# Underwater sea cucumber harvesting arm

**Who and why**
- We run sea cucumber harvests for coastal farms. Divers are limited in depth and hours.
- We need an arm that is lowered from the boat, stands on the seabed and picks under an operator's control from the deck.

**Goals**
- Pick animals 40 to 100 mm thick, up to 0.5 kg, without cutting them.
- Reach the ground 1.3 m from its centre, standing free.
- Turn half round in 20 s or less.
- Bring up 10 kg of catch per lift; the catch comes off without tools.
- The operator sees the ground, the grip and the catch in dark water.
- If power is cut, the arm holds its pose.

**Fits our boats**
- At most 30 kg in air without tether: two people carry it.
- The launch cradle takes a foot up to 480 mm across. The davit leaves 1.5 m below its hook.
- One rope lifts it from the top.
- Our skids have four M10 bolts, each 110 mm from the centre, at right angles.
- The surface case gives 48 V and 150 W, through a 12-pin tether socket with an M16 x 1.5 thread.

**Environment**
- Sea water and silt, down to 50 m; IP68.
- It must land without toppling on slopes up to 15°.
- Rinsed with fresh water after each day.

**Volume, cost and workshop**
- 30 a year, for our own crews.
- Build cost below €9,000.
- Our workshop is a small turning and welding shop. There is no money for moulds or dies, and one fitter builds each machine with hand tools.

---

## What the seabed asks

The catch is light: 0.5 kg at 1.3 m is 0.5 × 9.81 × 1.3 = 6.4 N m. The arm's own weight matters more. Hoisting matters too: 26 kg of machine and 10 kg of catch, doubled for a swell, pull about 700 N on the lifting eye.

## An arm that reaches over its own basket

The basket hangs on the column with its rim at 447 mm, so the shoulder axis sits at 508 mm. A pick 1.3 m out on the ground is then √(1300² + 508²) = 1,396 mm from the shoulder. Links of 550 and 500 mm and a 488 mm hand give 1,538 mm.

| Choice | Alternative | Why it loses |
|---|---|---|
| Slew, three parallel pitch joints, roll | Telescopic boom | Over a metre of sliding faces in silt |
| Motors at the joints | Elbow motor in the column | Saves 1 kg × 9.81 × 0.55 = 5.4 N m, but needs a transmission across the shoulder |
| Aluminium arm tubes | Stainless tubes of the same size | Add about 4.7 N m at the shoulder |
| Bought planetary gear motors | Strain-wave joints | Five at perhaps €1,000 each take over half the €9,000 |

## Standing free costs reach

The foot is a Ø425 ring of solid 25 mm bar, about 6 kg at ground level. It leaves 27 mm all round in the cradle for landing on a rope. Its standing edge is 208 mm from the centre.

With 50 N m at the shoulder, the machine needs 50 / 0.208 = 240 N of weight under water to stay upright. It has less than 200 N: 26 kg at most, less 6 litres displaced. A ring filling the cradle would still need 212 N. Folding legs would help, but add hinges in silt and a job on deck.

So it falls short. The controller uses a tilt sensor and the joint angles to keep the centre of weight within 160 mm of the middle, which allows picks to an estimated 0.62 m. More than 10° out of level, the arm stays folded. For full reach the spokes take the skid's M10 bolts. To reach as far standing free on level ground, the foot needs ballast: 50 / 0.16 = 313 N under water, so 14 to 17 kg more steel. May that be carried apart from the 30 kg machine?

## What each joint gives

| Axis | Asked in water | Rated / peak | Speed | Bearings |
|---|---|---|---|---|
| Slew | 50 × sin 10° = 9 N m | 15 / 25 N m | 15°/s | two 7005 |
| Shoulder | 53.5 N m, estimated | 50 / 75 N m | 10°/s | two 6004 |
| Elbow | 23 N m, estimated | 30 / 50 N m | 15°/s | two 6004 |
| Wrist | 6 N m, estimated | 8 / 12 N m | 20°/s | two 6002 |
| Roll | 0.5 kg, 0.1 m off axis: 0.5 N m | 3 / 4.5 N m | 45°/s | two 6002 |

The shoulder is the tight one. The controller holds it to 50 N m, so the loaded arm stops at about 1.4 m. On deck, without buoyancy, the arm is run folded, as a stretched arm could tip the machine on to the crew. A depth sensor on the shoulder's housing enforces that: with less than 1 m of water over it, or no reading, the controller lets the arm only fold. A water contact would still be wet after hoisting.

- **Motor:** 50 N m at 10°/s is 8.7 W, from a 25 W motor.
- **Slew bearings:** 53.5 N m over 33 mm between centres is 1.6 kN each.
- **Torque path:** two Ø4 dowels 44 mm apart hold the shoulder gearbox. At 75 N m each carries 1.7 kN, or 135 MPa in shear, with no help from friction.
- **Upper arm:** Ø32 × 2 tube has a section modulus of 1,330 mm³, so 53.5 N m gives 40 MPa. The drive's 75 N m peak gives 56 MPa, and three times that at a hole 169 MPa, below the 275 MPa yield. Fatigue at the holes in sea water isn't shown: it has to be worked out for the picks expected in a season.

## Dry drives, wet tubes

Each pitch drive is a cartridge in a stainless can. Gear motor, carrier, bearings and shaft slide in from the rear, and two lip seals close the front. The tubes between the cans flood, and a cable gland closes each can against its tube.

Wires must cross joints that turn up to 340°. At slew, elbow, wrist and roll they wind about three turns round the shaft like a clock spring, then pass through its bore. The shoulder's cable loops outside, which leaves that shaft solid between its end screw and the motor's hexagon, and its bearings close together. Hard stops keep the wires from being overwound.

Aluminium against stainless corrodes in sea water. The arm tubes and mast are therefore anodised and bonded into their sockets with epoxy. The screws that back the bonds thread into stainless, never into the tubes.

## A tong that holds but does not cut

An M8 screw pulls a rod that swings both fingers 25°, opening about 150 mm at the tips. At 0.3 N m and 30% efficiency the rod pulls 450 N. Each tip then presses with 450 / 2 × 21 / 171 = 28 N. With friction of 0.2 the pair holds 11 N, against 4.9 N for the heaviest animal in air. Studs on the faces add grip. The stroke of 9.3 mm takes 3 s.

Basket wires stand less than 28 mm apart, below the smallest animal's 40 mm.

## Seeing, and stopping

One camera looks out from the mast, one along the hand, and one from the shoulder into the basket when the arm faces it. Two 10 W lamps light the mast and hand views. The hand's lamp reaches the basket only as a catch is dropped in, so a 2 W ring of LEDs lies round the basket camera's lens, behind the same window. A stop loop cuts the 24 V motor supply, and spring brakes then close on the three pitch joints. Cameras stay live.

Three drives at peak take 3.9 A × 24 V = 94 W. Brakes, lamps, cameras and encoders add about 41 W. With converter losses that is about 150 W. That would leave nothing for the basket's lamp and the control board, so the controller caps the drives' joint current at 3.1 A, or 74 W. With 2 W for that lamp and 3 W for the board the sum is 74 + 41 + 2 + 3 = 120 W, or about 133 W with converter losses. The tether's loss comes on top; once measured, it may call for a lower cap.

## Pieces for a lathe and a welder

At 30 a year, patterns or moulds would not pay. Most kinds of piece are turned or sawn from bar or tube, and the stainless housings are welded.

| Family | Material | Process | What it asks of the shape |
|---|---|---|---|
| Foot ring | Stainless 316 | Rolled bar, butt welded | One radius |
| Spokes, braces | Stainless 316 | Sawn tube | Straight or mitred ends |
| Column, cans, sockets, hubs | Stainless 316 | Turned, welded; hubs also milled | Critical bores finished after welding |
| Basket | Stainless 316 | Bent wire, resistance welded | Crossing wires |
| Pitch-drive carriers, lamp bodies | Aluminium 6061-T6 | Turned, milled, anodised | Dowel-slot flanks masked |
| Arm tubes, mast | Aluminium 6061-T6 | Sawn, drilled, anodised | Plain holes |
| Drive caps | Acetal | Turned | Thick floors |
| Grip rod, finger bushes | Phosphor bronze | Turned; rod also milled | Mostly round shapes |
| Fingers | Stainless 316 | Milled | Studs left between grooves |

Gear motors, bearings, seals, glands, cameras, lamp modules, converters, the depth sensor and the tether socket are bought. Fingers, carriers and the hubs' stop dogs need a milling machine, which a turning and welding shop may lack: the workshop has to be asked, or the work quoted outside.

## Building and opening it

The fitter builds outward from the column: turret, upper arm, forearm, hand. The elbow and wrist cans are bonded to their tubes before their cartridges go in, and plugs are joined outside the housing. Two wing screws and two M4 screws release the turret, which lifts out with slew drive and electronics. On the rope, column, foot and basket hang from the turret, and wing screws alone could shake loose. The M4 screws pass through the column into the slew carrier and are set with threadlocker. Either one carries the 11 kg that hang there, 10 kg of catch and even 17 kg of ballast: doubled for a swell, 38 × 2 × 9.81 = 750 N, or 85 MPa in shear. Two wing nuts inside the basket release it. Welded housings are leak-tested before they are filled.

## Check against the brief

| Target | Verdict |
|---|---|
| Animals 40 to 100 mm, 0.5 kg, uncut | Size met: the tips open to about 150 mm. Hold rests on an assumed friction of 0.2, and these animals are slippery; hold and damage to be tested |
| 1.3 m reach, standing free | **Missed**: about 0.62 m. Geometry allows 1.3 m when bolted to a skid |
| Half turn in 20 s | Met: 12 s at rated speed |
| 10 kg of catch, off without tools | Not shown: the hoops bear an estimated 150 MPa. If that is for the plain 100 N of catch, a swell doubles it to 300 MPa, past the 205 MPa yield of annealed 316, and they need thicker wire or a second strap. To be worked out, then tested. The catch comes out by hand over the rim; a full basket can't simply be unhooked, as its lower wing nut lies under the catch |
| Sight in dark water | To be tested in silt; the basket view is the weakest, as its small lamp lies round the lens, where silt throws the light straight back |
| Holds pose without power | Pitch joints braked; slew and roll rely on gear friction, to be tested |
| 30 kg | 23 to 26 kg estimated, without ballast; to be weighed |
| Foot 480 mm, height 1.5 m | Met: 425 mm and 1,300 mm |
| One-rope lift | Eye met: the M8 is rated for 140 kg. At the full 30 kg, with 10 kg of catch, a swell pulls 80 kg, and with 17 kg of ballast 114 kg; an M6 eye, rated for 75 kg, would fall short. It is 57 mm off the slew axis, so the machine hangs slightly askew and bends the mast; the stress at the mast's drilled foot, with the catch to one side, is still to be calculated. Column, foot and basket hang on the two wing screws, backed up by two M4 screws; the crew checks all four before each lift |
| Skid bolts, tether socket | Met: four Ø11 holes at 110 mm; M16 × 1.5 |
| 48 V, 150 W | About 133 W at peak under the cap, which leaves 17 W for the tether's loss; to be tested |
| 50 m, IP68 | To be tested |
| 15° slope | Estimated 23° when folded; to be tested. Picking stops at 10° |
| €9,000 | Not costed: quotes and shop hours have to be added up before release. Bought gear motors, stock tube and shared drive pieces serve it |

Other weak spots stay open. The seal tracks are unhardened stainless, which silt can score: they need a hard coating or hardened sleeves. There is no sacrificial anode: one must be sized and fitted. The daily rinse matters too; an Ø8 hole behind the column lets it reach the slew carrier.

The model that follows has no ballast. Its shape and its fixing to the foot have to be worked out once it is settled how it may be carried.

design.py (build123d, millimetres) builds the pieces and their assembly, and ends with product, the parts list, where each made piece names the folder of its shop programs. Part 1 of 5:

FILE: design.py
"""Seabed harvesting arm: ring foot, slewing column, three pitch drives, rolling hand with a two-finger tong, basket and five optical pods."""

from math import asin, atan, cos, degrees, hypot, radians, sin, sqrt, tan
from types import SimpleNamespace as Sizes

from build123d import *


# ---- Axes and pose
SHOULDER_Z = 508  # shoulder axis above the ground
UPPER_ARM, FOREARM = 550, 500  # between axes
SHOULDER_FRONT = 38  # front face of the shoulder can, from the slew axis
ELBOW_SOCKET_AT, WRIST_SOCKET_AT = 48, 30  # the carrying tube, behind the can's front face
POSE = Sizes(slew=12, shoulder=10, elbow=60, wrist=102, roll=0)  # from the straight, upright arm
RANGE = Sizes(slew=(-170, 170), shoulder=(-30, 100), elbow=(-140, 140), wrist=(-110, 110), roll=(-170, 170))
STOP_SPARE = 1  # degrees from each end of a range to its stop

# ---- Fits, threads and seals
LEAD_IN = 0.5  # chamfer on bores, spigots and shaft ends
SLIP = 0.1  # play of a spigot or a welded stalk
TUBE_PLAY = 0.3  # of a drawn and anodised tube in a welded socket or clamp; in a socket the epoxy fills it
TIGHT = 0.01  # of a k6 or N7 bearing seat
BROACH_PILOT = 0.2  # a broached hexagon's hole is so much wider than its flats
PITCH = {2: 0.4, 2.5: 0.45, 3: 0.5, 4: 0.7, 5: 0.8, 6: 1, 8: 1.25}  # ISO coarse
CLEAR = {2: 2.4, 2.5: 2.9, 3: 3.4, 4: 4.5, 5: 5.3, 6: 6.6, 8: 9}
CLOSE = 3.2  # close clearance for M3
HEAD_ROOM = {2: 4.2, 3: 6, 4: 7.5}  # counterbores for ISO 4762 heads
FINE = 1  # pitch of all housing and gland threads
RELIEF = Sizes(width=2, depth=0.8, run_out=2.5)
SPIGOT = Sizes(thread=6, step=0.5, first=1.3, pitch=4.4)  # a sealed spigot: thread length, seat over thread diameter, groove places
O_RING = Sizes(cord=2, width=2.65, depth=1.65, stretch=0.2)  # squeezed 17 %
THIN_RING = Sizes(cord=1.5, width=2, depth=1.2)  # on windows and on the gripper rod, squeezed 20 %
SEAT, THIN_SEAT = 1.2, 1  # depth of the spot face that locates a welded stalk or boss: on a pod, and on the column or a can
DOWEL = Sizes(sunk=5, hole=6, play=0.2, lead=0.3, turns=(60, 255))  # unevenly set, so that a carrier meets its nose one way only; the play in the nose takes up what its weld draws
GEAR_SLOT = Sizes(play=0.1, travel=0.6, place=0.02)  # only its pilot centres a gearbox; its dowels stand in radial slots of the carrier and bear on their flanks
NOSE_SCREWS = Sizes(count=4, first=45)  # they leave the carrier's sides free for its wire channels
BEARING = {"6002": Sizes(bore=15, d=32, width=9, ring=20.4), "6004": Sizes(bore=20, d=42, width=12, ring=27),
           "7005": Sizes(bore=25, d=47, width=12, ring=32), "71900": Sizes(bore=10, d=22, width=6, ring=14.2)}
BIG_GLAND = Sizes(d=10, thread=6, af=13, height=16, cable=5.5)
SMALL_GLAND = Sizes(d=8, thread=5, af=10, height=13, cable=4)
CONNECTOR = Sizes(d=16, pitch=1.5, thread=8, af=19, height=26)
DEPTH_SENSOR = Sizes(d=10, thread=6, af=13, height=12, at=155, turn=270)  # in a gland boss on the shoulder can, beside the motor

# ---- Harness: cores lie side by side as ribbons, at a pitch of their own thickness
CORE, POWER_CORE = 0.8, 1  # over the insulation, of 0.14 and 0.2 mm2
RIBBON = Sizes(power=18 * POWER_CORE, signals=10 * CORE, arm=19 * CORE, forearm=16 * CORE, hand=12 * CORE, pods=9 * CORE, apart=1)  # widths

# ---- Foot
FOOT = Sizes(d=425, bar=25, corner=4, turn=-113, screw=6, screw_length=30, tapped=12)  # the ring is solid bar
SPOKE = Sizes(wall=1.2, hole=11, hole_r=110)  # each spoke drains by a hole, which also takes an M10 bolt to a deck or skid
BRACE = Sizes(d=25, wall=1.2, offset=50, drain=5)
BASE_PLATE = Sizes(d=90, thick=6, pilot=20, circle=54, screw=6)
FOOT_BORE = FOOT.d - 2 * FOOT.bar
LONG_SPOKE = int(sqrt(FOOT_BORE**2 - FOOT.bar**2))
SHORT_SPOKE = (LONG_SPOKE - FOOT.bar) / 2
BRACE_MITRE = degrees(asin(2 * BRACE.offset / FOOT_BORE))
BRACE_LENGTH = round(FOOT_BORE / 2 * cos(radians(BRACE_MITRE)) - FOOT.bar / 2 - 0.6, 1)

# ---- Column
COLUMN = Sizes(d=70, wall=2.5, top=443, screws=(419, 349), studs=(434, 214), connector=66)
COLUMN_BORE = Sizes(guide=66.8, guide_depth=99, ramp=1.7, seat=66, depth=118)  # bored after welding; the O-rings pass the wing screws' holes freely
CLOCKING = Sizes(d=4, length=8, below=3.5, notch=4.2, sunk=0.2)  # a pin in a notch of the column brings the turret's dimples under the wing screws
# The room round the slew carrier is wet above its O-rings. It empties by two drains at its lowest point, and is rinsed through a hole behind the column
DRAIN = Sizes(d=8, z=348.5, turns=(90, 270), rinse=(90, 419), flute=12, floor=53, ends=(17, 95))
COLUMN_PLUG = Sizes(flange=8, spigot=9, pilot=4, pocket=43, tapped=12)
COLUMN_FOOT = FOOT.bar + BASE_PLATE.thick + COLUMN_PLUG.flange
SCREW_BOSS = Sizes(d=16, length=10, thread=8, pitch=1.25)
TURRET_SCREW = Sizes(d=4, length=8, tapped=6.5, z=417, turns=(0, 45))  # they back up the wing screws; either one carries all that hangs on the turret
CONNECTOR_BOSS = Sizes(d=22, length=10, thread=CONNECTOR.d, pitch=CONNECTOR.pitch, seat=1.9)
GLAND_BOSS = Sizes(d=15, length=8, thread=BIG_GLAND.d, pitch=FINE, at=35)
CLAMP_BOSS = Sizes(d=11, length=5.5, thread=4, pitch=0.7)
STUD = Sizes(d=14, seat=0.8, thread=6, length=16)

# ---- Basket: wire centres at the rim, tapering to the floor
BASKET = Sizes(length=462, width=272, depth=280, taper=5.5, rim_z=447, corner=10, wire=3, bend=4.5, proud=1.5,
               side_wires=14, side_pitch=30.8, corner_wire=7, floor_wires=9, floor_pitch=28, bars=100, stand_off=7)
RIM_WIRE, HOOP_WIRE = 5, 4  # low hoop and floor bars are as thick as the rim
SET_DOWN = 0.03
SEAM = 0.6  # each hoop is butt welded shut here; the bead is left off
GUARD = Sizes(length=334, width=222, rise=24, struts=(96, 59))
STRAP = Sizes(width=24, thick=3, below=4, corner=2)  # it stands between the two middle wires, and is welded to three of the five hoops
CATCH = 100  # newtons in the basket, as it is hoisted out of the water
TAPER = tan(radians(BASKET.taper))
LOW_HOOP_DEPTH = BASKET.depth - BASKET.wire / 2 - 1.5 * RIM_WIRE + 2 * SET_DOWN
SIDE_WIRE = 283
FLOOR_BAR = BASKET.width - 2 * LOW_HOOP_DEPTH * TAPER + BASKET.wire + 2 * RIM_WIRE
STUD_COLLAR = BASKET.stand_off - BASKET.wire / 2 + STUD.seat
STRAP_FOOT = round(BASKET.rim_z - LOW_HOOP_DEPTH / cos(radians(BASKET.taper))) - STRAP.below

# ---- Gear motors: gearbox, motor, tail units, hexagon output, pilot, face screws, and two dowels with their circle
SLEW_MOTOR = Sizes(d=42, gear=58, motor_d=36, motor=52, brake=0, encoder=10, hexagon=10, out=21, pilot=25, circle=35, count=4, screw=4, dowels=None)
SHOULDER_MOTOR = Sizes(d=52, gear=78, motor_d=38, motor=44, brake=13, encoder=10, hexagon=14, out=28, pilot=24, circle=34, count=6, screw=4, dowels=(4, 44))
ELBOW_MOTOR = Sizes(d=52, gear=62, motor_d=38, motor=44, brake=13, encoder=10, hexagon=14, out=20, pilot=24, circle=34, count=6, screw=4, dowels=(4, 44))
WRIST_MOTOR = Sizes(d=36, gear=48, motor_d=32, motor=45, brake=13, encoder=10, hexagon=8, out=16, pilot=18, circle=25.6, count=4, screw=3, dowels=(3, 28))
ROLL_MOTOR = Sizes(d=28, gear=30, motor_d=24.4, motor=28, brake=0, encoder=7, hexagon=6, out=11.5, pilot=14, circle=22, count=4, screw=3, dowels=None)
GRIP_MOTOR = Sizes(d=22, gear=24, motor_d=22, motor=30, brake=0, encoder=0, hexagon=4, out=10.5, pilot=10, circle=17, count=3, screw=2, dowels=None)
HARNESS_PLUG = Sizes(size=(5, 16.5, 16), at=14, off=0.05)  # it lies on a motor's side, so far behind the gearbox
GRIP_PLUG = Sizes(size=(4, 6, 12), at=5, off=0.05)
MOTOR_PILOT, MOTOR_TAPPED, MOTOR_COLLAR = 2, 7, 2

# ---- Slew drive, measured down from the carrier's top face
SLEW = Sizes(flange=3, body=66.6, land=102, play=0.2, length=118, bearing=BEARING["7005"], upper=15, lower=48, seal=(30, 47, 7), web=42.4, dimple=3,
             rings=(105.5, 111), screw=4, circle=54, pin=5, pin_r=30, waist=52, waists=((10, 21), (33, 91)), thinnest=(47.5, 44))
SEAL_RAMP = Sizes(under=2.6, length=3.5)  # leads a spindle into its lip seals
PIN_PROUD, PIN_SUNK, PIN_HOLE = 4, 8, 9  # the stop pin, captive under the head
SLEW_TOP = COLUMN.top + SLEW.flange
GAP = 1  # between a housing and what turns in front of it
HEAD = Sizes(ledge=8, pocket=56, hollow=(64, 9, 29), floor=7, bore=SLEW_MOTOR.hexagon + BROACH_PILOT, thread=(25, 1.5), tail=22, end=115, slot=(6, 34), slot_z=86, socket=11, way=(14, 50))
LOCK_NUT = Sizes(d=38, height=7, slot=(5, 2))  # KM5
NUT_THREAD = (-SLEW.lower - SLEW.bearing.width - LOCK_NUT.height - 1, LEAD_IN - SLEW.lower - SLEW.bearing.width)
SPIRALS = Sizes(signals=75, power=91)  # middles of the two ribbons that wind round the spindle's tail
SHELF = Sizes(d=42, thick=1.5, groove=(21, 1.6), gap=0.5, tops=(79.7, 100.6))  # a split ring under each spiral, sprung into a groove of the tail
RIBBON_GRIP = Sizes(thick=3, tight=0.2, slit=0.7, seat=5.3)  # slit rubber plugs clamp both ends of each spiral: in the spindle's slot and in the motor plate
SLEW_PLATE = Sizes(d=62, thick=8, pilot=2, flat=24, web=5.5, way=4, way_r=22.2, way_half=24, ways=(90, 180), tray_screw=3, tray_screws=5)
TRAY = Sizes(width=37, thick=2, length=279, corner=3, standoff=20)
BOARD = Sizes(width=54, length=138, thick=1.6, corner=3, holes=(28, 126), z=127)
BRICKS = [Sizes(size=(36.8, 57.9, 12.7), holes=(26.2, 47.2), z=97.2), Sizes(size=(22.9, 58.4, 11), holes=(15.2, 50.8), z=156.8)]  # quarter brick for 24 V, eighth brick for 12 V
PLUGS = Sizes(tether=(0, -52), motors=(-14, -40), remote=(-22.8, -40), lamps=(16, -40), probe=(0, -63), slew=(0, 62), arm=(0, 49), signals=(20, -16))  # keyed sockets on the board
PROBE = (20, 8, 3)

# ---- Pitch drives, measured from the can's front face
BIG = Sizes(d=60, wall=2, front=(56.6, 4), relief=(57.6, 78, 176), length=204, band=12, seam=12, seat=57.5, cap=5, cap_bore=46, spanner=(4, 34),
            seal=(20, 28, 7), bearing=BEARING["6004"], chamber=14.5, collar=25, screw=3, dowel=4, circle=48.6, spot=6.8, motor=ELBOW_MOTOR, web=8,
            dog=Sizes(r=17.3, width=4, length=6), plug_at=0, cable=4.5, channels={0: RIBBON.arm, 180: RIBBON.forearm},
            hub_d=40, hub=54, link=28, recess=(35, 10), hub_bore=18, hub_floor=2.5, hub_way=16, key=(6, 36, 3.5, 2.8), end_screw=8, washer=(24, 2), way=14, slot=5, socket=12)
SHOULDER = Sizes(**{**vars(BIG), "motor": SHOULDER_MOTOR, "relief": None, "chamber": 4, "cable": None, "socket": 20,  # no cable passes its shaft
                    "channels": {0: RIBBON.power + RIBBON.apart + RIBBON.signals, 90: RIBBON.arm, 180: RIBBON.pods}})
SMALL = Sizes(d=50, wall=2, front=(47.5, 120), relief=None, length=175, band=10, seam=15, seat=47.5, cap=5, cap_bore=38, spanner=(3, 28),
              seal=(15, 22, 7), bearing=BEARING["6002"], chamber=11, collar=19, screw=3, dowel=3, circle=38.4, spot=6.8, motor=WRIST_MOTOR, web=7,
              dog=Sizes(r=13.4, width=2.5, length=4), plug_at=-8, cable=4, channels={0: RIBBON.forearm, 180: RIBBON.hand},
              hub_d=30, hub=40, link=19, recess=(26, 7), hub_bore=13, hub_floor=2, hub_way=12, key=(4, 18, 2.5, 1.8), end_screw=6, washer=(18, 1.6), way=10.5, slot=4.2, socket=9)
HUB_RELIEF = (0.4, 2)  # the reamer runs out here, at the floor of a hub's bore
HUB_DRAIN = Sizes(d=4, r=(BIG.washer[0] + BIG.recess[0]) / 4)  # a raised arm tube empties through its hub's wire way into the recess, beside the washer
CAP_RIB = Sizes(bore=38, height=4)  # a ring round the encoder stiffens a drive cap's floor against the sea
NOSE_BACK, FIRST_BEARING = 15, 17  # where carrier and front bearing begin
SHAFT_STEP = 0.7  # the step to the seal track stays clear of the hub
NOSE_HEAD = 5.5  # counterbore for a nose screw and its bonded seal
SEAL_SUNK = 0.3
CARRIER_PLAY = 0.6  # the can's bore guides the carrier all the way to its dowels
CHANNEL = Sizes(depth=2.5, ends=14, groove=4)  # under the can's bore, along the whole carrier; its round ends; the groove in which a ribbon folds or fans out
COLUMN_WAY = (32, 14)  # slot across the shoulder can for both ribbons, its edges rounded by hand
TRACK = Sizes(play=0.6, land=25)  # of a hub's stop dog in the nose; the land is in degrees each way
WIRE_SEAL = Sizes(length=12, step=1.2, neck=4)  # resin poured round the cable in a shaft's bore, and the step that bears it against the water

# ---- Tubes and their sockets: "end" and "floor" are measured from the axis that the socket is welded on
ARM_TUBE = Sizes(d=32, wall=2, vent=5, vent_at=443, inlet=10, inlet_at=160, inlet_turn=55)
MAST = Sizes(d=22, wall=2.5, x=-57, top=753, inlet=7, inlet_at=533, inlet_turn=60, drain=4, drain_at=31, drain_turn=40)
BIG_NECK = Sizes(d=14, spigot=12, length=27, gland=BIG_GLAND)  # a neck lifts its gland out of the socket, where a spanner reaches it
SMALL_NECK = Sizes(d=12, spigot=10, length=42, gland=SMALL_GLAND)
# Every tube is bonded in its sockets, and no thread lies in its aluminium: the screws that back the bonds pass through plain holes.
# At a hub the screw is tapped into the socket; at a can, into a stainless liner in the tube; at the mast, into a post on the gland's neck
LINER = Sizes(d=27.7, bore=19.5, length=9, turns=(-40, 0, 40))
MAST_POST = Sizes(d=16.7, length=29, bore=4.5, tapped=3.8, spot=(6, 0.7))
HUB_SOCKET = Sizes(d=36, bore=ARM_TUBE.d + TUBE_PLAY, on=BIG.hub_d, start=10.5, end=52, screw=3, hole=3, screws=[(90, 37)], floor=None)
ELBOW_SOCKET = Sizes(d=36, bore=ARM_TUBE.d + TUBE_PLAY, on=BIG.d, start=24.7, end=66, screw=4, hole=CLEAR[4], screws=[(125 + t, 54) for t in LINER.turns], floor=40, neck=BIG_NECK, way=20)
WRIST_SOCKET = Sizes(d=36, bore=ARM_TUBE.d + TUBE_PLAY, on=SMALL.d, start=18.3, end=76, screw=4, hole=CLEAR[4], screws=[(150 + t, 60) for t in LINER.turns], floor=35, neck=SMALL_NECK, way=20)
MAST_SOCKET = Sizes(d=28, bore=MAST.d + TUBE_PLAY, on=BIG.d, start=27, end=73, screw=3, hole=CLOSE, screws=[(90, 53), (90, 63)], floor=44, neck=SMALL_NECK, way=14)
SOCKET_FLOOR, SOCKET_WALL = 3, 2  # and the wall of the skirt under it
STUB = Sizes(d=24, bore=20, thick=(16, 51.5), cone=2.5, start=10.3, end=70, screw=4, screw_at=55, turns=(290, 340))  # the slack of the hand's cable lies in it
MAST_CLAMP = Sizes(d=27, bore=MAST.d + TUBE_PLAY, length=38, screw_at=16, arm_at=14)
MAST_PLUG = Sizes(flange=2, play=0.3, length=28, tapped=15, pin=(5, 20), pin_at=22)  # its cross pin is captive under the clamp
EYE = Sizes(d=8, length=13, collar=20, outer=36, wire=8, height=37, turn=70)  # DIN 580

# ---- Pods, measured from the rear face
CAMERA = Sizes(d=54, length=55, edge=3, floor=8.5, bore=44, step=(42, 44), hollow=(48, 41, 9.5), window=(47, 6), aperture=44, thread=53, bezel=(58, 14), stalk_at=12, arm_at=30, screws=34)
LAMP = Sizes(d=46, length=96, bore=37, window=(40, 6), aperture=37, thread=46, bezel=(52, 22), cap=(40, 20), seat=36.5, cap_bore=30.5, cap_hollow=35, hollow=(41.5, 71, 38), stalk_at=9.5, web=(72, 80), cone=4)
SPY = Sizes(d=28, length=76, bore=17.1, window=(20, 4), aperture=17, thread=27, bezel=(31, 22), cap=(29, 22), seat=24.5, cap_bore=18.5, cap_hollow=24, step=(13, 40))
LIP, CAP_FLOOR, BEZEL_PIN, POD_SCREW, POD_TAPPED = 3, 2.5, 2.5, 2.5, 5.5
GASKET = Sizes(free=0.6, fitted=0.5)  # under each window
CAMERA_MODULE = Sizes(posts=6, board=(41, 1.6), lens=(28, 32), ring=4.7)
LED = Sizes(plate=(24, 1.6), emitter=(11, 14), screws=26, way=(3.5, 15.5), driver=(22, 12))
MAST_PODS = Sizes(x=-108, tilt=12, drop=68)
BASKET_POD = Sizes(x=-130, z=106, tilt=22, at=14, clear=25)
HAND_PODS = Sizes(spy=(79, 98), lamp=(124, 96), stalk_at=111)  # ahead of the hand's axis, and along it
POD_STALK, THICK_STALK, THIN_STALK = (14, 8), (12, 8), (10, 7)  # outside and bore
POD_WAY = 6

# ---- Hand, measured along it from the wrist axis
COLLAR = Sizes(neck=(32, 48, 62), cone=(35, 54, 78), d=62, end=104, screw=5, screw_at=92)
BARREL = Sizes(d=48, top=77, floor=4, seam=149, seat=44.5, groove=(6, 0.5), step=(46.3, 2), stalk_seat=0.8, hollow=45.5, hollow_from=120, hollow_to=173, weld_land=4)
ROLL_FRONT = 198
ROLL = Sizes(ring=(50, 6), seal=(20, 30, 5), bearing=BEARING["6002"], first=12, tail=43, pilot=4, circle=37.6, screw=3, chamber=(29, 12), web=6, way=(4, 15.5, 35),
             pin=3, pin_r=22.2, pin_turn=22.5, track=2.5, bore=4, cross=(3, 33.6), socket=5.5, end=41.5)
# The roll drive slides straight into its housing; the O-rings pass the holes of three radial screws freely, which clock it and take its torque
ROLL_LOCK = Sizes(guide=45.4, land=12, ramp=(12.4, 13.9), rings=(14.3, 18.7), tail=23, screw=3, screw_at=9.5, tapped=4.3, turns=(280, 320, 360))
FLANGE = Sizes(d=57, thick=3.5, lower=3, circle=51, count=8, screw=2.5, pocket=35, pin=2.5, pin_turn=337.5)
CIRCLIP = Sizes(groove=14.3, slot=1.1, thick=1, d=18.5, gap=3.3)  # DIN 471 15 x 1
GRIP_FRONT = 286
GRIP = Sizes(d=45, bore=41, wide=(42.5, 13), band=4, seam=12, spigot=2, waist=(26, 13.5), back=22, boss=(17, 16), plate=(35, 5), circle=28.6, screw=3, bearing=BEARING["71900"], rings=(6, 11))
SCREW = Sizes(d=8, pitch=PITCH[8], collar=(13, 2), end=11.5, socket=6)  # M8 lead screw
ROD = Sizes(d=12, play=0.08, pin_at=33, shoulder=8.5, beyond=5.5, tongue=4, tapped=20.5, pin=(5, 16))
PIVOT = Sizes(x=21, z=31, bolt=5, bush=8, play=0.05)
CHEEK = Sizes(thick=3, outline=((12, 0), (33, 31), (24, 43), (0, 49)), corner=8, hole=(6, 6))
FINGER = Sizes(width=16.6, root=38, flat=11.5, swing=25, blend=3.2, edge=1.5, back=3, fork=(13, 25.5, 5.8), slot=(5.1, 20.5), bends=(60, 50),
               inner=((-11.4, 10), (-2.5, 94), (-22.1, 143), (-19, 171)), outer=((-2.5, 10), (4, 95), (-16.3, 143.5), (-13.8, 170.5)))  # blade as closed
STUDS = Sizes(ball=2.5, across=1.0, along=0.8, pitch=4, first=25, rows=35, lanes=3)  # grooves that leave the gripping studs

# ---- Worked out
UPPER_X = SHOULDER_FRONT + BIG.link
ELBOW_FRONT = UPPER_X - ELBOW_SOCKET_AT
FORE_X = ELBOW_FRONT - BIG.link
WRIST_FRONT = FORE_X + WRIST_SOCKET_AT
HAND_X = WRIST_FRONT + SMALL.link
UPPER_TUBE = UPPER_ARM - BIG.hub_d / 2 - ELBOW_SOCKET.floor
FORE_TUBE = FOREARM - BIG.hub_d / 2 - WRIST_SOCKET.floor
MAST_TUBE = MAST.top - MAST_SOCKET.floor
COLUMN_TUBE = COLUMN.top - COLUMN_FOOT
HEAD_AXIS = SHOULDER_Z - SLEW_TOP
STROKE = 2 * PIVOT.x * tan(radians(FINGER.swing / 2))
POD_STALK_LENGTH = BASKET_POD.z - BASKET_POD.clear - BIG.d / 2 + THIN_SEAT
LAMP_STALK_LENGTH = MAST_PODS.drop - (CAMERA.d + LAMP.cap[0]) / 2 + 2 * SEAT
POD_ARM_LENGTH = MAST.x - MAST_PODS.x - (CAMERA.d + MAST_CLAMP.d) / 2 + 2 * SEAT
HAND_STALK_LENGTH = HAND_PODS.spy[0] - (BARREL.d + SPY.cap[0]) / 2 + BARREL.stalk_seat + SEAT
POD_LINK_LENGTH = HAND_PODS.lamp[0] - HAND_PODS.spy[0] - (LAMP.cap[0] + SPY.cap[0]) / 2 + 2 * SEAT
SPY_STALK_AT = HAND_PODS.stalk_at - HAND_PODS.spy[1]
SPY_LINK_AT = HAND_PODS.lamp[1] + LAMP.stalk_at - HAND_PODS.spy[1]
ROLL_FLOOR = ROLL.first + 2 * ROLL.bearing.width
ROLL_BACK = ROLL_FLOOR + ROLL.pilot
ROLL_FACE = ROLL_FLOOR + ROLL.chamber[1] + ROLL.web
ROLL_SEAM = ROLL_FRONT - BARREL.seam
GRIP_BARREL = GRIP_FRONT - GRIP.band - ROLL_FRONT - GAP - FLANGE.thick
for drive in (SHOULDER, BIG, SMALL):
    drive.bore = drive.d - 2 * drive.wall
    drive.carrier = drive.bore - CARRIER_PLAY
    drive.middle = FIRST_BEARING + drive.bearing.width + drive.chamber / 2  # of the cable chamber
    drive.floor = FIRST_BEARING + 2 * drive.bearing.width + drive.chamber
    drive.face = drive.floor + drive.web  # where the gear motor sits
    drive.rear = drive.length - drive.cap
    drive.hub_end = drive.hub - drive.recess[1]
    drive.shaft_bore = round(drive.end_screw - PITCH[drive.end_screw], 1)
    drive.end_tapped = 1.5 * drive.end_screw + 1
    drive.shaft_end, drive.shaft_back = drive.hub_end - drive.hub_floor, 0.5 - drive.floor
    drive.key_at = 2 * GAP + drive.key[1] / 2
    drive.slot_at = drive.plug_at + WIRE_SEAL.length + 3 + drive.slot / 2
UP = (Align.CENTER, Align.CENTER, Align.MIN)
DOWN = (Align.CENTER, Align.CENTER, Align.MAX)


# ---- Sketches and features that many pieces share
def outline(*corners):
    """Half section for a revolve about Z. A corner is (diameter, z) or (diameter, z, chamfer)."""
    plain = [Vector(c[0] / 2, c[1]) for c in corners]
    points = []
    for k, corner in enumerate(corners):
        here, beside = plain[k], (plain[k - 1], plain[(k + 1) % len(plain)])
        points += [here + (other - here).normalized() * corner[2] for other in beside] if len(corner) > 2 else [here]
    with BuildSketch(Plane.XZ.rotated((0, 0, 135))) as section:  # between the side holes
        with BuildLine():
            Polyline(*points, close=True)
        make_face()
    return section.sketch


def side(turn, d, z):
    """The plane that touches a round of diameter d at height z, turned so far from +X; its X runs along the axis."""
    out = Vector(cos(radians(turn)), sin(radians(turn)))
    return Plane(out * (d / 2) + Vector(0, 0, z), x_dir=(0, 0, 1), z_dir=out)


def under(z):
    return Plane((0, 0, z), x_dir=(1, 0, 0), z_dir=(0, 0, -1))


def core(d):
    """Tap drill of a coarse thread."""
    return round(d - PITCH[d] + 0.001, 2 if d < 3 else 1)


def tapped(d, depth):
    """A blind tapped hole, drilled two pitches deeper."""
    Hole(d / 2, depth)
    Hole(core(d) / 2, depth + 2 * PITCH[d])


def branch(place, d, way=0, wall=0, seat=SEAT):
    """Spot face for a welded stalk or boss, and the way through the wall under it."""
    with Locations(place):
        Hole((d + SLIP) / 2, seat)
        if way:
            Hole(way / 2, wall + way / 2)


def land(rings):
    return 1.2 + rings * SPIGOT.pitch


def spigot_length(rings):
    return land(rings) + RELIEF.width + SPIGOT.thread


def ring_places(rings):
    """Where the O-ring grooves of a spigot begin, from its shoulder."""
    return [SPIGOT.first + k * SPIGOT.pitch for k in range(rings)]


def grooved(seat, starts, play=SLIP):
    """Corners of O-ring grooves in a land that slides into this seat."""
    top, root = seat - play, seat - 2 * O_RING.depth
    return [corner for s in starts for corner in ((top, s), (root, s), (root, s + O_RING.width), (top, s + O_RING.width))]


def undercut(bore, d, start, end):
    """Corners of a wide groove that lightens a thick wall from inside."""
    return [(bore, start), (d, start), (d, end), (bore, end)]


def along(corners, z, way):
    return [(c[0], z + way * c[1], *c[2:]) for c in corners]


def spigot(seat, rings, z, way):
    """Corners of a threaded spigot with O-rings, from its shoulder at z to its tip."""
    thread, end = seat - SPIGOT.step, land(rings)
    neck = thread - 2 * RELIEF.depth
    return along([(seat - SLIP, 0), *grooved(seat, ring_places(rings)), (seat - SLIP, end), (neck, end), (neck, end + RELIEF.width),
                  (thread, end + RELIEF.width), (thread, spigot_length(rings), LEAD_IN)], z, way)


def mouth(seat, rings, z, way):
    """Corners of the bore that takes such a spigot, from the end of its thread out to its face at z."""
    thread, end = seat - SPIGOT.step, spigot_length(rings) + LEAD_IN
    return along([(thread - FINE, end), (thread, end), (thread, land(rings) + LEAD_IN), (seat, land(rings) + LEAD_IN), (seat, 0, LEAD_IN)], z, way)


def arc_slot(radius, width, first, last, spare=STOP_SPARE):
    """The track of a stop between two angles, with spare at both ends."""
    with BuildSketch() as track:
        with BuildLine():
            path = CenterArc((0, 0), radius, first - spare, last - first + 2 * spare)
        SlotArc(path, width)
    return track.sketch


def hexagon(af):
    with BuildSketch() as shape:
        RegularPolygon(af / 2, 6, major_radius=False)
    return shape.sketch


def make_tube(d, bore, length):
    with BuildPart() as tube:
        with BuildSketch():
            Circle(d / 2)
            if bore:
                Circle(bore / 2, mode=Mode.SUBTRACT)
        extrude(amount=length)
    return tube.part


# ---- Foot
def make_foot_ring():
    with BuildPart() as ring:
        with BuildSketch(Plane.XZ):
            with Locations(((FOOT.d - FOOT.bar) / 2, FOOT.bar / 2)):
                RectangleRounded(FOOT.bar, FOOT.bar, FOOT.corner)
        revolve(axis=Axis.Z)
        with Locations(under(0)), PolarLocations((FOOT.d - FOOT.bar) / 2, 4):
            CounterBoreHole(FOOT.screw / 2, CLEAR[FOOT.screw] / 2, FOOT.bar - FOOT.tapped)
    return ring.part


LONG_SPOKE_HOLES, SHORT_SPOKE_HOLES = [LONG_SPOKE / 2 + s * SPOKE.hole_r for s in (-1, 1)], [SPOKE.hole_r - FOOT.bar / 2]


def make_spoke(length, holes):
    with BuildPart() as spoke:
        with BuildSketch():
            RectangleRounded(FOOT.bar, FOOT.bar, FOOT.corner)
            RectangleRounded(FOOT.bar - 2 * SPOKE.wall, FOOT.bar - 2 * SPOKE.wall, FOOT.corner - SPOKE.wall, mode=Mode.SUBTRACT)
        extrude(amount=length)
        with Locations(*[side(0, FOOT.bar, z) for z in holes]):
            Hole(SPOKE.hole / 2)
    return spoke.part


def make_long_spoke():
    return make_spoke(LONG_SPOKE, LONG_SPOKE_HOLES)


def make_short_spoke():
    return make_spoke(SHORT_SPOKE, SHORT_SPOKE_HOLES)


def make_foot_brace():
    with BuildPart() as brace:
        add(make_tube(BRACE.d, BRACE.d - 2 * BRACE.wall, BRACE_LENGTH + BRACE.d))
        split(bisect_by=Plane((0, 0, BRACE_LENGTH), z_dir=(sin(radians(BRACE_MITRE)), 0, cos(radians(BRACE_MITRE)))), keep=Keep.BOTTOM)
        with Locations(side(180, BRACE.d, BRACE_LENGTH / 2)):
            Hole(BRACE.drain / 2, 2 * BRACE.wall)  # vent and drain
    return brace.part


def make_base_plate():
    with BuildPart() as plate:
        with BuildSketch():
            Circle(BASE_PLATE.d / 2)
            Circle(BASE_PLATE.pilot / 2 + 2 * SLIP, mode=Mode.SUBTRACT)
            with PolarLocations(BASE_PLATE.circle / 2, 4, 45):
                Circle(CLEAR[BASE_PLATE.screw] / 2, mode=Mode.SUBTRACT)
        extrude(amount=BASE_PLATE.thick)
    return plate.part


# ---- Column
def make_column():
    b, bore = COLUMN_BORE, COLUMN.d - 2 * COLUMN.wall
    ramp, step = COLUMN_TUBE - b.guide_depth, COLUMN_TUBE - b.depth
    with BuildPart() as column:
        revolve(outline((bore, 0), (COLUMN.d, 0), (COLUMN.d, COLUMN_TUBE), (b.guide, COLUMN_TUBE, LEAD_IN), (b.guide, ramp), (b.seat, ramp - b.ramp), (b.seat, step), (bore, step)), Axis.Z)
        for z in COLUMN.screws:
            branch(side(180, COLUMN.d, z - COLUMN_FOOT), SCREW_BOSS.d, SCREW_BOSS.thread + 1, COLUMN.wall, THIN_SEAT)
        for z in COLUMN.studs:
            branch(side(270, COLUMN.d, z - COLUMN_FOOT), STUD.d, seat=STUD.seat)
        branch(side(90, COLUMN.d, COLUMN.connector - COLUMN_FOOT), CONNECTOR_BOSS.d, CONNECTOR.d - 2, COLUMN.wall, CONNECTOR_BOSS.seat)
        with Locations(*[side(turn, COLUMN.d, z - COLUMN_FOOT) for turn, z in (DRAIN.rinse, *[(turn, DRAIN.z) for turn in DRAIN.turns])]):
            Hole(DRAIN.d / 2, 2 * COLUMN.wall)
        with Locations(*[side(turn, COLUMN.d, TURRET_SCREW.z - COLUMN_FOOT) for turn in TURRET_SCREW.turns]):
            Hole(CLEAR[TURRET_SCREW.d] / 2, 2 * COLUMN.wall)
        with BuildSketch(side(90, 0, COLUMN_TUBE)):
            SlotCenterToCenter(2 * CLOCKING.below, CLOCKING.notch)
        extrude(amount=COLUMN.d, mode=Mode.SUBTRACT)
    return column.part


def make_column_plug():
    p, spigot_d = COLUMN_PLUG, COLUMN.d - 2 * COLUMN.wall - 3 * SLIP
    with BuildPart() as plug:
        revolve(outline((0, -p.pilot), (BASE_PLATE.pilot, -p.pilot, LEAD_IN), (BASE_PLATE.pilot, 0), (COLUMN.d, 0, LEAD_IN), (COLUMN.d, p.flange),
                        (spigot_d, p.flange), (spigot_d, p.flange + p.spigot, LEAD_IN), (p.pocket, p.flange + p.spigot, LEAD_IN),
                        (p.pocket, p.pilot), (0, p.pilot)), Axis.Z)
        with Locations(under(0)), PolarLocations(BASE_PLATE.circle / 2, 4, 45):
            tapped(BASE_PLATE.screw, p.tapped)
    return plug.part


def make_boss(b):
    with BuildPart() as boss:
        revolve(outline((b.thread, 0), (b.d, 0), (b.d, b.length, LEAD_IN), (b.thread, b.length)), Axis.Z)
    return boss.part


def make_screw_boss():
    return make_boss(SCREW_BOSS)


def make_connector_boss():
    return make_boss(CONNECTOR_BOSS)


def make_gland_boss():
    return make_boss(GLAND_BOSS)


def make_clamp_boss():
    return make_boss(CLAMP_BOSS)


def make_basket_stud():
    neck = STUD.thread - 2 * RELIEF.depth
    with BuildPart() as stud:
        revolve(outline((0, -STUD_COLLAR), (STUD.d, -STUD_COLLAR), (STUD.d, 0, LEAD_IN), (neck, 0), (neck, RELIEF.width), (STUD.thread, RELIEF.width),
                        (STUD.thread, STUD.length, LEAD_IN), (0, STUD.length)), Axis.Z)
    return stud.part


# ---- Basket
def hoop_size(depth, wire):
    """Length and width between wire centres of a hoop that lies round the upright wires at this depth."""
    grow = (BASKET.wire + wire - 2 * SET_DOWN) / cos(radians(BASKET.taper)) - 2 * depth * TAPER
    return BASKET.length + grow, BASKET.width + grow


def hoop_path(length, width):
    x, y = length / 2, width / 2
    return [(SEAM / 2, y), (x, y), (x, -y), (-x, -y), (-x, y), (-SEAM / 2, y)]


def floor_wire_path():
    foot, rise = BASKET.length / 2 - BASKET.depth * TAPER - SLIP, BASKET.depth + BASKET.proud
    return [(-foot - rise * TAPER, rise), (-foot, 0), (foot, 0), (foot + rise * TAPER, rise)]


def make_bent_wire(corners, radius, d):
    with BuildPart() as wire:
        with BuildLine() as path:
            FilletPolyline(*corners, radius=radius)
        with BuildSketch(Plane(corners[0], z_dir=Vector(corners[1]) - Vector(corners[0]))):
            Circle(d / 2)
        sweep(path=path.wire())
    return wire.part


HOOPS = {"rim": (hoop_size(0, RIM_WIRE), RIM_WIRE), "lid": (hoop_size(0, RIM_WIRE), HOOP_WIRE), "guard": ((GUARD.length, GUARD.width), HOOP_WIRE),
         "middle": (hoop_size(BASKET.depth / 2, HOOP_WIRE), HOOP_WIRE), "low": (hoop_size(LOW_HOOP_DEPTH, RIM_WIRE), RIM_WIRE)}
LID_Z = (RIM_WIRE + HOOP_WIRE) / 2
LONG_STRUT, SHORT_STRUT = (hypot((HOOPS["lid"][0][k] - HOOPS["guard"][0][k]) / 2, GUARD.rise - LID_Z) - HOOP_WIRE for k in (0, 1))


def make_hoop(which):
    size, d = HOOPS[which]
    return make_bent_wire(hoop_path(*size), BASKET.corner, d)


def make_basket_rim():
    return make_hoop("rim")


def make_lid_hoop():
    return make_hoop("lid")


def make_guard_hoop():
    return make_hoop("guard")


def make_middle_hoop():
    return make_hoop("middle")


def make_low_hoop():
    return make_hoop("low")


def make_floor_wire():
    return make_bent_wire(floor_wire_path(), BASKET.bend, BASKET.wire)


def make_side_wire():
    return make_tube(BASKET.wire, 0, SIDE_WIRE)


def make_floor_bar():
    return make_tube(RIM_WIRE, 0, FLOOR_BAR)


def make_long_strut():
    return make_tube(HOOP_WIRE, 0, LONG_STRUT)


def make_short_strut():
    return make_tube(HOOP_WIRE, 0, SHORT_STRUT)


def make_basket_strap():
    top, bottom = BASKET.rim_z + BASKET.proud, STRAP_FOOT
    with BuildPart() as strap:
        with BuildSketch():
            with Locations((0, (top - bottom) / 2)):
                RectangleRounded(STRAP.width, top - bottom, STRAP.corner)
            with Locations(*[(0, z - bottom) for z in COLUMN.studs]):
                Circle(CLEAR[STUD.thread] / 2, mode=Mode.SUBTRACT)
        extrude(amount=STRAP.thick)
    return strap.part


def make_slew_carrier():
    seat, body = SLEW.bearing.d - 2 * TIGHT, COLUMN_BORE.seat - SLEW.play
    ((a, b), (c, e)), (thin, step) = SLEW.waists, SLEW.thinnest
    waists = along([(SLEW.body, a), (SLEW.waist, a), (SLEW.waist, b), (SLEW.body, b), (SLEW.body, c), (thin, c), (thin, step), (SLEW.waist, step), (SLEW.waist, e), (SLEW.body, e)], 0, -1)
    with BuildPart() as carrier:
        revolve(outline((seat, 0, LEAD_IN), (COLUMN.d, 0, LEAD_IN), (COLUMN.d, -SLEW.flange), (SLEW.body, -SLEW.flange), *waists, (SLEW.body, -SLEW.land), (body, -SLEW.land),
                        *along(grooved(COLUMN_BORE.seat, SLEW.rings, SLEW.play), 0, -1), (body, -SLEW.length, 1), (seat, -SLEW.length, LEAD_IN), (seat, -SLEW.lower), (SLEW.web, -SLEW.lower),
                        (SLEW.web, -SLEW.upper - SLEW.bearing.width), (seat, -SLEW.upper - SLEW.bearing.width)), Axis.Z)
        with Locations(*[side(180, SLEW.body, z - SLEW_TOP) for z in COLUMN.screws]):
            Hole(SCREW_BOSS.thread / 2 + SLIP, SLEW.dimple)  # takes a wing screw's tip
        with Locations(*[side(turn, SLEW.body, TURRET_SCREW.z - SLEW_TOP) for turn in TURRET_SCREW.turns]):
            tapped(TURRET_SCREW.d, TURRET_SCREW.tapped)
        for turn in DRAIN.turns:  # flutes lead the water of both waists down to the column's drains
            with BuildSketch(side(turn, DRAIN.floor, -sum(DRAIN.ends) / 2)):
                SlotCenterToCenter(DRAIN.ends[1] - DRAIN.ends[0], DRAIN.flute)
            extrude(amount=DRAIN.flute, mode=Mode.SUBTRACT)
        with Locations(under(-SLEW.length)), PolarLocations(SLEW.circle / 2, 4, 45):
            tapped(SLEW.screw, 9.5)
        with Locations((SLEW.pin_r, 0)):
            Hole(SLEW.pin / 2, PIN_HOLE)
        with Locations(side(90, COLUMN.d - 2 * CLOCKING.sunk, -SLEW.flange - CLOCKING.below)):
            Hole(CLOCKING.d / 2, CLOCKING.length + 1)
    return carrier.part


def seal_track(d, shoulder):
    """Corners of a spindle's seal track, from its head down to the bearing's shoulder."""
    return [(d, GAP), (d, SEAL_RAMP.length - shoulder), (d - SEAL_RAMP.under, -shoulder)]


def make_slew_spindle():
    b, top, (start, end), neck = SLEW.bearing, HEAD_AXIS - HEAD.ledge, NUT_THREAD, HEAD.thread[0] - 1.5 * HEAD.thread[1]
    seat = -SLEW.upper - b.width - 1  # the upper bearing is pressed on; the lower one slides, so that the nut can preload the pair
    grooves = [corner for z in SHELF.tops for corner in undercut(HEAD.tail, SHELF.groove[0], -z, -z - SHELF.groove[1])]
    with BuildPart() as spindle:
        revolve(outline((HEAD.pocket, top), (COLUMN.d, top), (COLUMN.d, GAP, LEAD_IN), *seal_track(SLEW.seal[0], SLEW.upper), (b.bore + TIGHT, -SLEW.upper),
                        (b.bore + TIGHT, seat), (b.bore, seat - 1), (b.bore, end + RELIEF.run_out), (neck, end + RELIEF.run_out), (neck, end), (b.bore, end), (b.bore, start, 1),
                        (HEAD.tail, start), *grooves, (HEAD.tail, -HEAD.end, LEAD_IN), (HEAD.bore, -HEAD.end), (HEAD.bore, -HEAD.way[1]), (HEAD.way[0], -HEAD.way[1]), (HEAD.way[0], GAP + HEAD.floor),
                        (HEAD.pocket, GAP + HEAD.floor), *undercut(HEAD.pocket, *HEAD.hollow)), Axis.Z)
        with Locations(side(0, 0, HEAD_AXIS)):
            Hole(BIG.d / 2, COLUMN.d)  # saddle for the shoulder can
        extrude(Pos(0, 0, -HEAD.end) * hexagon(SLEW_MOTOR.hexagon), HEAD.socket, mode=Mode.SUBTRACT)
        with BuildSketch(side(90, 0, -HEAD.slot_z)):
            SlotOverall(HEAD.slot[1], HEAD.slot[0])
        extrude(amount=b.bore, mode=Mode.SUBTRACT)  # both ribbons enter here on edge, and go up the bore as parted cores
        extrude(Pos(0, 0, GAP) * arc_slot(SLEW.pin_r, SLEW.pin + 1, *RANGE.slew), PIN_PROUD, dir=(0, 0, 1), mode=Mode.SUBTRACT)
    return spindle.part


def make_slew_motor_plate():
    p, m, pilot = SLEW_PLATE, SLEW_MOTOR, SLEW.bearing.d - SLIP
    with BuildPart() as plate:
        revolve(outline((m.pilot, -p.thick, LEAD_IN), (p.d, -p.thick, LEAD_IN), (p.d, 0), (pilot, 0), (pilot, p.pilot, LEAD_IN), (m.pilot, p.pilot)), Axis.Z)
        with Locations((0, 0, p.pilot)), PolarLocations(m.circle / 2, m.count, 45):
            CounterBoreHole(CLEAR[m.screw] / 2, HEAD_ROOM[m.screw] / 2, p.thick + p.pilot - p.web)
        with PolarLocations(SLEW.circle / 2, 4, 45):
            Hole(CLEAR[SLEW.screw] / 2)
        for turn in p.ways:  # one for each ribbon
            extrude(Pos(0, 0, p.pilot) * arc_slot(p.way_r, p.way, turn - p.way_half, turn + p.way_half, spare=0), p.pilot + p.thick, dir=(0, 0, -1), mode=Mode.SUBTRACT)
        split(bisect_by=side(270, 2 * p.flat, 0), keep=Keep.BOTTOM)
        with Locations(side(270, 2 * p.flat, -p.thick / 2)), GridLocations(0, 2 * p.tray_screws, 1, 2):
            tapped(p.tray_screw, 7)
    return plate.part


def make_ribbon_shelf():
    with BuildPart() as shelf:
        add(make_tube(SHELF.d, SHELF.groove[0] + SLIP, SHELF.thick))
        Box(SHELF.gap, SHELF.d, SHELF.thick, align=(Align.CENTER, Align.MAX, Align.MIN), mode=Mode.SUBTRACT)
    return shelf.part


def make_spindle_ribbon_grip():
    g = RIBBON_GRIP
    with BuildPart() as grip:
        with BuildSketch():
            SlotOverall(HEAD.slot[1] + g.tight, HEAD.slot[0] + g.tight)
            for z, width, way in ((SPIRALS.signals, RIBBON.signals, 1), (SPIRALS.power, RIBBON.power, -1)):
                with Locations((HEAD.slot_z - z + way * width / 2, 0)):
                    SlotCenterToCenter(2 * width, g.slit, mode=Mode.SUBTRACT)  # each ribbon is slipped in from its end
        extrude(amount=g.thick)
    return grip.part


def make_plate_ribbon_grip():
    g, p = RIBBON_GRIP, SLEW_PLATE
    with BuildPart() as grip:
        extrude(arc_slot(p.way_r, p.way + g.tight, -p.way_half, p.way_half, spare=0), g.thick, dir=(0, 0, 1))
        extrude(arc_slot(p.way_r, g.slit, -p.way_half, 2 * p.way_half, spare=0), g.thick, dir=(0, 0, 1), mode=Mode.SUBTRACT)
    return grip.part


TRAY_FOOT = SLEW_TOP - SLEW.length - TRAY.length
TRAY_HOLES = Sizes(top=[(s * SLEW_PLATE.tray_screws, TRAY.length - SLEW_PLATE.thick / 2) for s in (-1, 1)],
                   board=[(s * BOARD.holes[0] / 2, BOARD.z + t * BOARD.holes[1] / 2 - TRAY_FOOT) for s in (-1, 1) for t in (-1, 1)],
                   bricks=[(s * b.holes[0] / 2, b.z + s * b.holes[1] / 2 - TRAY_FOOT) for b in BRICKS for s in (-1, 1)])


def make_tray():
    with BuildPart() as tray:
        with BuildSketch():
            with Locations((0, TRAY.length / 2)):
                RectangleRounded(TRAY.width, TRAY.length, TRAY.corner)
            with Locations(*TRAY_HOLES.top, *TRAY_HOLES.board, *TRAY_HOLES.bricks):
                Circle(CLEAR[3] / 2, mode=Mode.SUBTRACT)
        extrude(amount=TRAY.thick)
    return tray.part


def make_control_board():
    with BuildPart() as board:
        with BuildSketch():
            RectangleRounded(BOARD.width, BOARD.length, BOARD.corner)
            with GridLocations(*BOARD.holes, 2, 2):
                Circle(CLOSE / 2, mode=Mode.SUBTRACT)
        extrude(amount=BOARD.thick)
    return board.part


# ---- Pitch drives: the output points to +Z, the carrying link lies toward +X
def can_section(s):
    seam = s.seam - s.rear  # line of the dressed weld of the threaded end, turned as a groove
    wide, step = s.front[0], -s.band - s.front[1]
    thin, near, far = s.relief or (0, 0, 0)  # the wall is thinned behind the socket, to spare the shoulder its weight
    relief = [(s.bore, -far - 2), (thin, -far), (thin, -near), (s.bore, 2 - near)] if thin else []
    return outline((s.bore, step), (wide, step), (wide, -s.band), (s.d, -s.band, 0.3), (s.d, seam + 0.4), (s.d - 0.6, seam + 0.4), (s.d - 0.6, seam - 0.4), (s.d, seam - 0.4),
                   (s.d, -s.rear, 0.3), *mouth(s.seat, 2, -s.rear, 1)[::-1], *relief)


def make_shoulder_can():
    with BuildPart() as can:
        revolve(can_section(SHOULDER), Axis.Z)
        with BuildSketch(side(0, BIG.d, -SHOULDER_FRONT)):
            SlotOverall(*COLUMN_WAY, rotation=90)
        extrude(amount=-BIG.d / 4, mode=Mode.SUBTRACT)
        with Locations(side(180, BIG.d, MAST.x - SHOULDER_FRONT)):
            Hole(MAST_SOCKET.way / 2, MAST_SOCKET.way / 2)
        for turn, z in ((90, -GLAND_BOSS.at), (DEPTH_SENSOR.turn, -DEPTH_SENSOR.at)):
            branch(side(turn, BIG.d, z), GLAND_BOSS.d, BIG_GLAND.d - 1, BIG.wall, THIN_SEAT)
        branch(side(180, BIG.d, BASKET_POD.x - SHOULDER_FRONT), POD_STALK[0], POD_STALK[1], BIG.wall, THIN_SEAT)
    return can.part


def make_link_can(s, socket, socket_at):
    with BuildPart() as can:
        revolve(can_section(s), Axis.Z)
        with Locations(side(0, s.d, -socket_at)):
            Hole(socket.way / 2, socket.way / 2)
    return can.part


def make_elbow_can():
    return make_link_can(BIG, ELBOW_SOCKET, ELBOW_SOCKET_AT)


def make_wrist_can():
    return make_link_can(SMALL, WRIST_SOCKET, WRIST_SOCKET_AT)


def round_at(d, turns, z=0):
    """Points on a circle of diameter d."""
    return [Vector(d / 2, 0, z).rotate(Axis.Z, turn) for turn in turns]


def nose_dowels(s):
    return round_at(s.circle, DOWEL.turns, -NOSE_BACK)


def gear_dowels(m, z=0):
    return round_at(m.dowels[1], (0, 180), z)

def make_nose(s):
    seals, fit, pilot, lip = SEAL_SUNK + 2 * s.seal[2], s.front[0] - SLIP, s.bearing.d - SLIP, s.bearing.ring + 0.6
    backing, clear = s.seal[0] + 1.5, 0.7 - FIRST_BEARING  # a web backs the seals, and stays off the bearing's inner ring
    with BuildPart() as nose:
        revolve(outline((s.seal[1], 0, 0.3), (s.d, 0, 1), (s.d, -s.band, 0.3), (fit, -s.band), (fit, -NOSE_BACK, LEAD_IN), (pilot, -NOSE_BACK),
                        (pilot, -FIRST_BEARING, LEAD_IN), (lip, -FIRST_BEARING), (lip, clear), (backing, clear), (backing, -seals), (s.seal[1], -seals)), Axis.Z)
        with PolarLocations(s.circle / 2, NOSE_SCREWS.count, NOSE_SCREWS.first):
            CounterBoreHole(CLEAR[s.screw] / 2, s.spot / 2, NOSE_HEAD)
        with Locations(*nose_dowels(s)):
            hole = (s.dowel + DOWEL.play) / 2
            Cylinder(hole, DOWEL.hole, align=UP, mode=Mode.SUBTRACT)
            Cone(hole + DOWEL.lead, hole, DOWEL.lead, align=UP, mode=Mode.SUBTRACT)
        extrude(arc_slot(s.dog.r, s.dog.width + TRACK.play, TRACK.land, 360 - TRACK.land), s.dog.length + TRACK.play, dir=(0, 0, -1), mode=Mode.SUBTRACT)
    return nose.part


def make_drive_nose():
    return make_nose(BIG)


def make_wrist_nose():
    return make_nose(SMALL)


def make_cap(s, rib=None):
    tip = spigot_length(2)
    corner = [(s.cap_bore, rib.height), (rib.bore, rib.height, LEAD_IN), (rib.bore, 0)] if rib else [(s.cap_bore, 0)]
    with BuildPart() as cap:
        revolve(outline((0, -s.cap), (s.d, -s.cap, 1.2), (s.d, 0, 0.3), *spigot(s.seat, 2, 0, 1), (s.cap_bore, tip, LEAD_IN), *corner, (0, 0)), Axis.Z)
        with Locations(under(-s.cap)), PolarLocations(s.spanner[1] / 2, 4, 45):
            Hole(s.spanner[0] / 2, s.cap / 2)  # for a pin spanner
    return cap.part


def make_drive_cap():
    return make_cap(BIG, CAP_RIB)


def make_wrist_cap():
    return make_cap(SMALL)


def channels(s):
    """Radius of the channels' round ends' centres, and each channel's first and last angle."""
    return s.bore / 2 - CHANNEL.depth + CHANNEL.ends / 2, [(turn - degrees(width / s.bore), turn + degrees(width / s.bore)) for turn, width in s.channels.items()]


def make_carrier(s):
    """Dowels take the drive's torque, from the gearbox into the flanks of the carrier's slots, and on into the nose.
    Every ribbon that lies along the can's wall has its channel, so the carrier slides over it untouched."""
    m, root, free = s.motor, s.carrier - 2 * CHANNEL.groove, s.bearing.ring + 1
    middle, (radius, arcs) = s.middle if s.cable else GLAND_BOSS.at, channels(s)
    groove = undercut(s.carrier, root, s.way / 2 + 1 - middle, -s.way / 2 - 1 - middle)
    with BuildPart() as carrier:
        revolve(outline((s.bearing.d, -NOSE_BACK, 0.3), (s.carrier, -NOSE_BACK, 1), *groove, (s.carrier, -s.face, LEAD_IN), (m.pilot, -s.face, 0.3),
                        (m.pilot, -s.floor - 1), (free, -s.floor - 1), (free, -s.floor), (s.bearing.d, -s.floor)), Axis.Z)
        for ends in arcs:
            extrude(arc_slot(radius, CHANNEL.ends, *ends, spare=0), s.face, dir=(0, 0, -1), mode=Mode.SUBTRACT)
        with Locations((0, 0, -NOSE_BACK)), PolarLocations(s.circle / 2, NOSE_SCREWS.count, NOSE_SCREWS.first):
            tapped(s.screw, 2.5 * s.screw - 0.5)
        with Locations(*nose_dowels(s)):
            Hole(s.dowel / 2, DOWEL.hole)
        with Locations((0, 0, -s.floor)), PolarLocations(m.circle / 2, m.count, 180 / m.count):
            CounterBoreHole(CLEAR[m.screw] / 2, HEAD_ROOM[m.screw] / 2, m.screw + 0.5, s.web + 1)
        with BuildSketch(Plane.XY.offset(-s.face)):
            with Locations(*gear_dowels(m)):
                SlotCenterToCenter(GEAR_SLOT.travel, m.dowels[0] + GEAR_SLOT.play)
        extrude(amount=DOWEL.hole, mode=Mode.SUBTRACT)
        chamfer(carrier.edges(Select.LAST).group_by(Axis.Z)[0], DOWEL.lead)
        if s.cable:
            with Locations(side(180, s.carrier, -s.middle)):
                Hole(s.way / 2, s.carrier / 4)  # window into the cable chamber
    return carrier.part


def make_shoulder_carrier():
    return make_carrier(SHOULDER)


def make_drive_carrier():
    return make_carrier(BIG)


def make_wrist_carrier():
    return make_carrier(SMALL)


def make_shaft(s):
    d, seat, end, back = s.bearing.bore + TIGHT, s.hub_bore - 0.03, s.shaft_end, s.shaft_back
    near, far, pilot, roof = s.chamber / 2 - s.middle, -s.chamber / 2 - s.middle, s.motor.hexagon + BROACH_PILOT, s.shaft_back + s.socket + 2
    neck, under_plug, drilled = s.shaft_bore - WIRE_SEAL.step, s.plug_at - WIRE_SEAL.neck, end - s.end_tapped - 2 * PITCH[s.end_screw]
    inside = [(s.shaft_bore, roof), (s.shaft_bore, under_plug), (neck, under_plug), (neck, s.plug_at), (s.shaft_bore, s.plug_at)] if s.cable else [(0, roof), (0, drilled), (s.shaft_bore, drilled)]
    with BuildPart() as shaft:
        revolve(outline((s.shaft_bore, end), (seat, end, LEAD_IN), (seat, SHAFT_STEP), (d, SHAFT_STEP, LEAD_IN), (d, near), (s.collar, near), (s.collar, far), (d, far), (d, back, LEAD_IN),
                        (pilot, back), (pilot, roof), *inside), Axis.Z)
        with Locations((0, 0, end)):
            Hole(s.end_screw / 2, s.end_tapped)
        extrude(Pos(0, 0, back) * hexagon(s.motor.hexagon), s.socket, mode=Mode.SUBTRACT)
        with BuildSketch(side(180, s.hub_bore - 2 * s.key[2], s.key_at)):
            SlotOverall(s.key[1], s.key[0])  # keyway DIN 6885
        extrude(amount=s.key[0], mode=Mode.SUBTRACT)
        if s.cable:
            with BuildSketch(side(0, 0, -s.middle)):
                SlotOverall(s.way, s.slot)  # the ribbon goes in between the bearings
            extrude(amount=s.collar, mode=Mode.SUBTRACT)
            with BuildSketch(side(0, 0, end)):
                SlotCenterToCenter(2 * (end - s.slot_at), s.slot)  # the cable lies in here while nose, seals and hub pass over the shaft
            extrude(amount=s.collar, mode=Mode.SUBTRACT)
    return shaft.part


def make_shoulder_shaft():
    return make_shaft(SHOULDER)


def make_drive_shaft():
    return make_shaft(BIG)


def make_wrist_shaft():
    return make_shaft(SMALL)


def dog_ends(limits):
    """A stop dog is as long as its range leaves of the nose's track."""
    return TRACK.land - 180 - limits[0], 180 - TRACK.land - limits[1]


def make_hub(s, limits, drain=None):
    """The end screw clamps the floor of the bore on the shaft's end face: 10 kN of the M8 give 75 MPa there, 6 kN of the M6 95 MPa."""
    hole, relief, run_out = CLEAR[s.end_screw], s.hub_bore + HUB_RELIEF[0], s.shaft_end - HUB_RELIEF[1]
    with BuildPart() as hub:
        revolve(outline((s.hub_bore, GAP, LEAD_IN), (s.hub_d, GAP), (s.hub_d, s.hub, LEAD_IN), (s.recess[0], s.hub, LEAD_IN), (s.recess[0], s.hub_end),
                        (hole, s.hub_end), (hole, s.shaft_end), (relief, s.shaft_end), (relief, run_out), (s.hub_bore, run_out)), Axis.Z)
        with Locations((0, 0, GAP)):
            Box(s.hub_bore / 2 + s.key[3], s.key[0], run_out - GAP, align=(Align.MAX, Align.CENTER, Align.MIN), mode=Mode.SUBTRACT)  # keyway DIN 6885
        with Locations((0.3 - (s.hub_bore + s.key[3]) / 2, 0, s.hub_end)):
            Hole((s.key[0] + 1) / 2, s.hub_end - run_out)  # the keyway's cutter runs out here
        with Locations(side(0, s.hub_d, s.link - 1)):
            Hole(s.hub_way / 2, s.hub_d / 2)
        if drain:
            with Locations((drain.r, 0, s.hub_end)):
                Hole(drain.d / 2, s.hub_end - s.link)
        extrude(Pos(0, 0, GAP) * arc_slot(s.dog.r, s.dog.width, *dog_ends(limits), spare=0), GAP + s.dog.length, dir=(0, 0, -1))
    return hub.part


def make_shoulder_hub():
    return make_hub(BIG, RANGE.shoulder, HUB_DRAIN)


def make_elbow_hub():
    return make_hub(BIG, RANGE.elbow, HUB_DRAIN)


def make_wrist_hub():
    return make_hub(SMALL, RANGE.wrist)


# ---- Sockets and tubes: Z runs along the tube, and a socket's saddle lies round X
def make_socket(s):
    with BuildPart() as socket:
        if s.floor:
            skirt, roof, hole = s.d - 2 * SOCKET_WALL, s.floor - SOCKET_FLOOR, s.neck.spigot + SLIP
            revolve(outline((skirt, s.start), (s.d, s.start), (s.d, s.end, LEAD_IN), (s.bore, s.end, LEAD_IN), (s.bore, s.floor), (hole, s.floor), (hole, roof), (skirt, roof)), Axis.Z)
        else:
            revolve(outline((s.bore, s.start), (s.d, s.start), (s.d, s.end, LEAD_IN), (s.bore, s.end, LEAD_IN)), Axis.Z)
        with Locations(side(0, 0, 0)):
            Hole(s.on / 2, s.d)
        with Locations(*[side(turn, s.d, z) for turn, z in s.screws]):
            Hole(s.hole / 2, s.d / 6)
    return socket.part


def make_hub_socket():
    return make_socket(HUB_SOCKET)


def make_elbow_socket():
    return make_socket(ELBOW_SOCKET)


def make_wrist_socket():
    return make_socket(WRIST_SOCKET)


def make_mast_socket():
    with BuildPart() as socket:
        add(make_socket(MAST_SOCKET))
        with Locations(*[side(turn, MAST_SOCKET.d, z) for turn, z in MAST_SOCKET.screws]):
            Hole(MAST_POST.spot[0] / 2, MAST_POST.spot[1])
    return socket.part
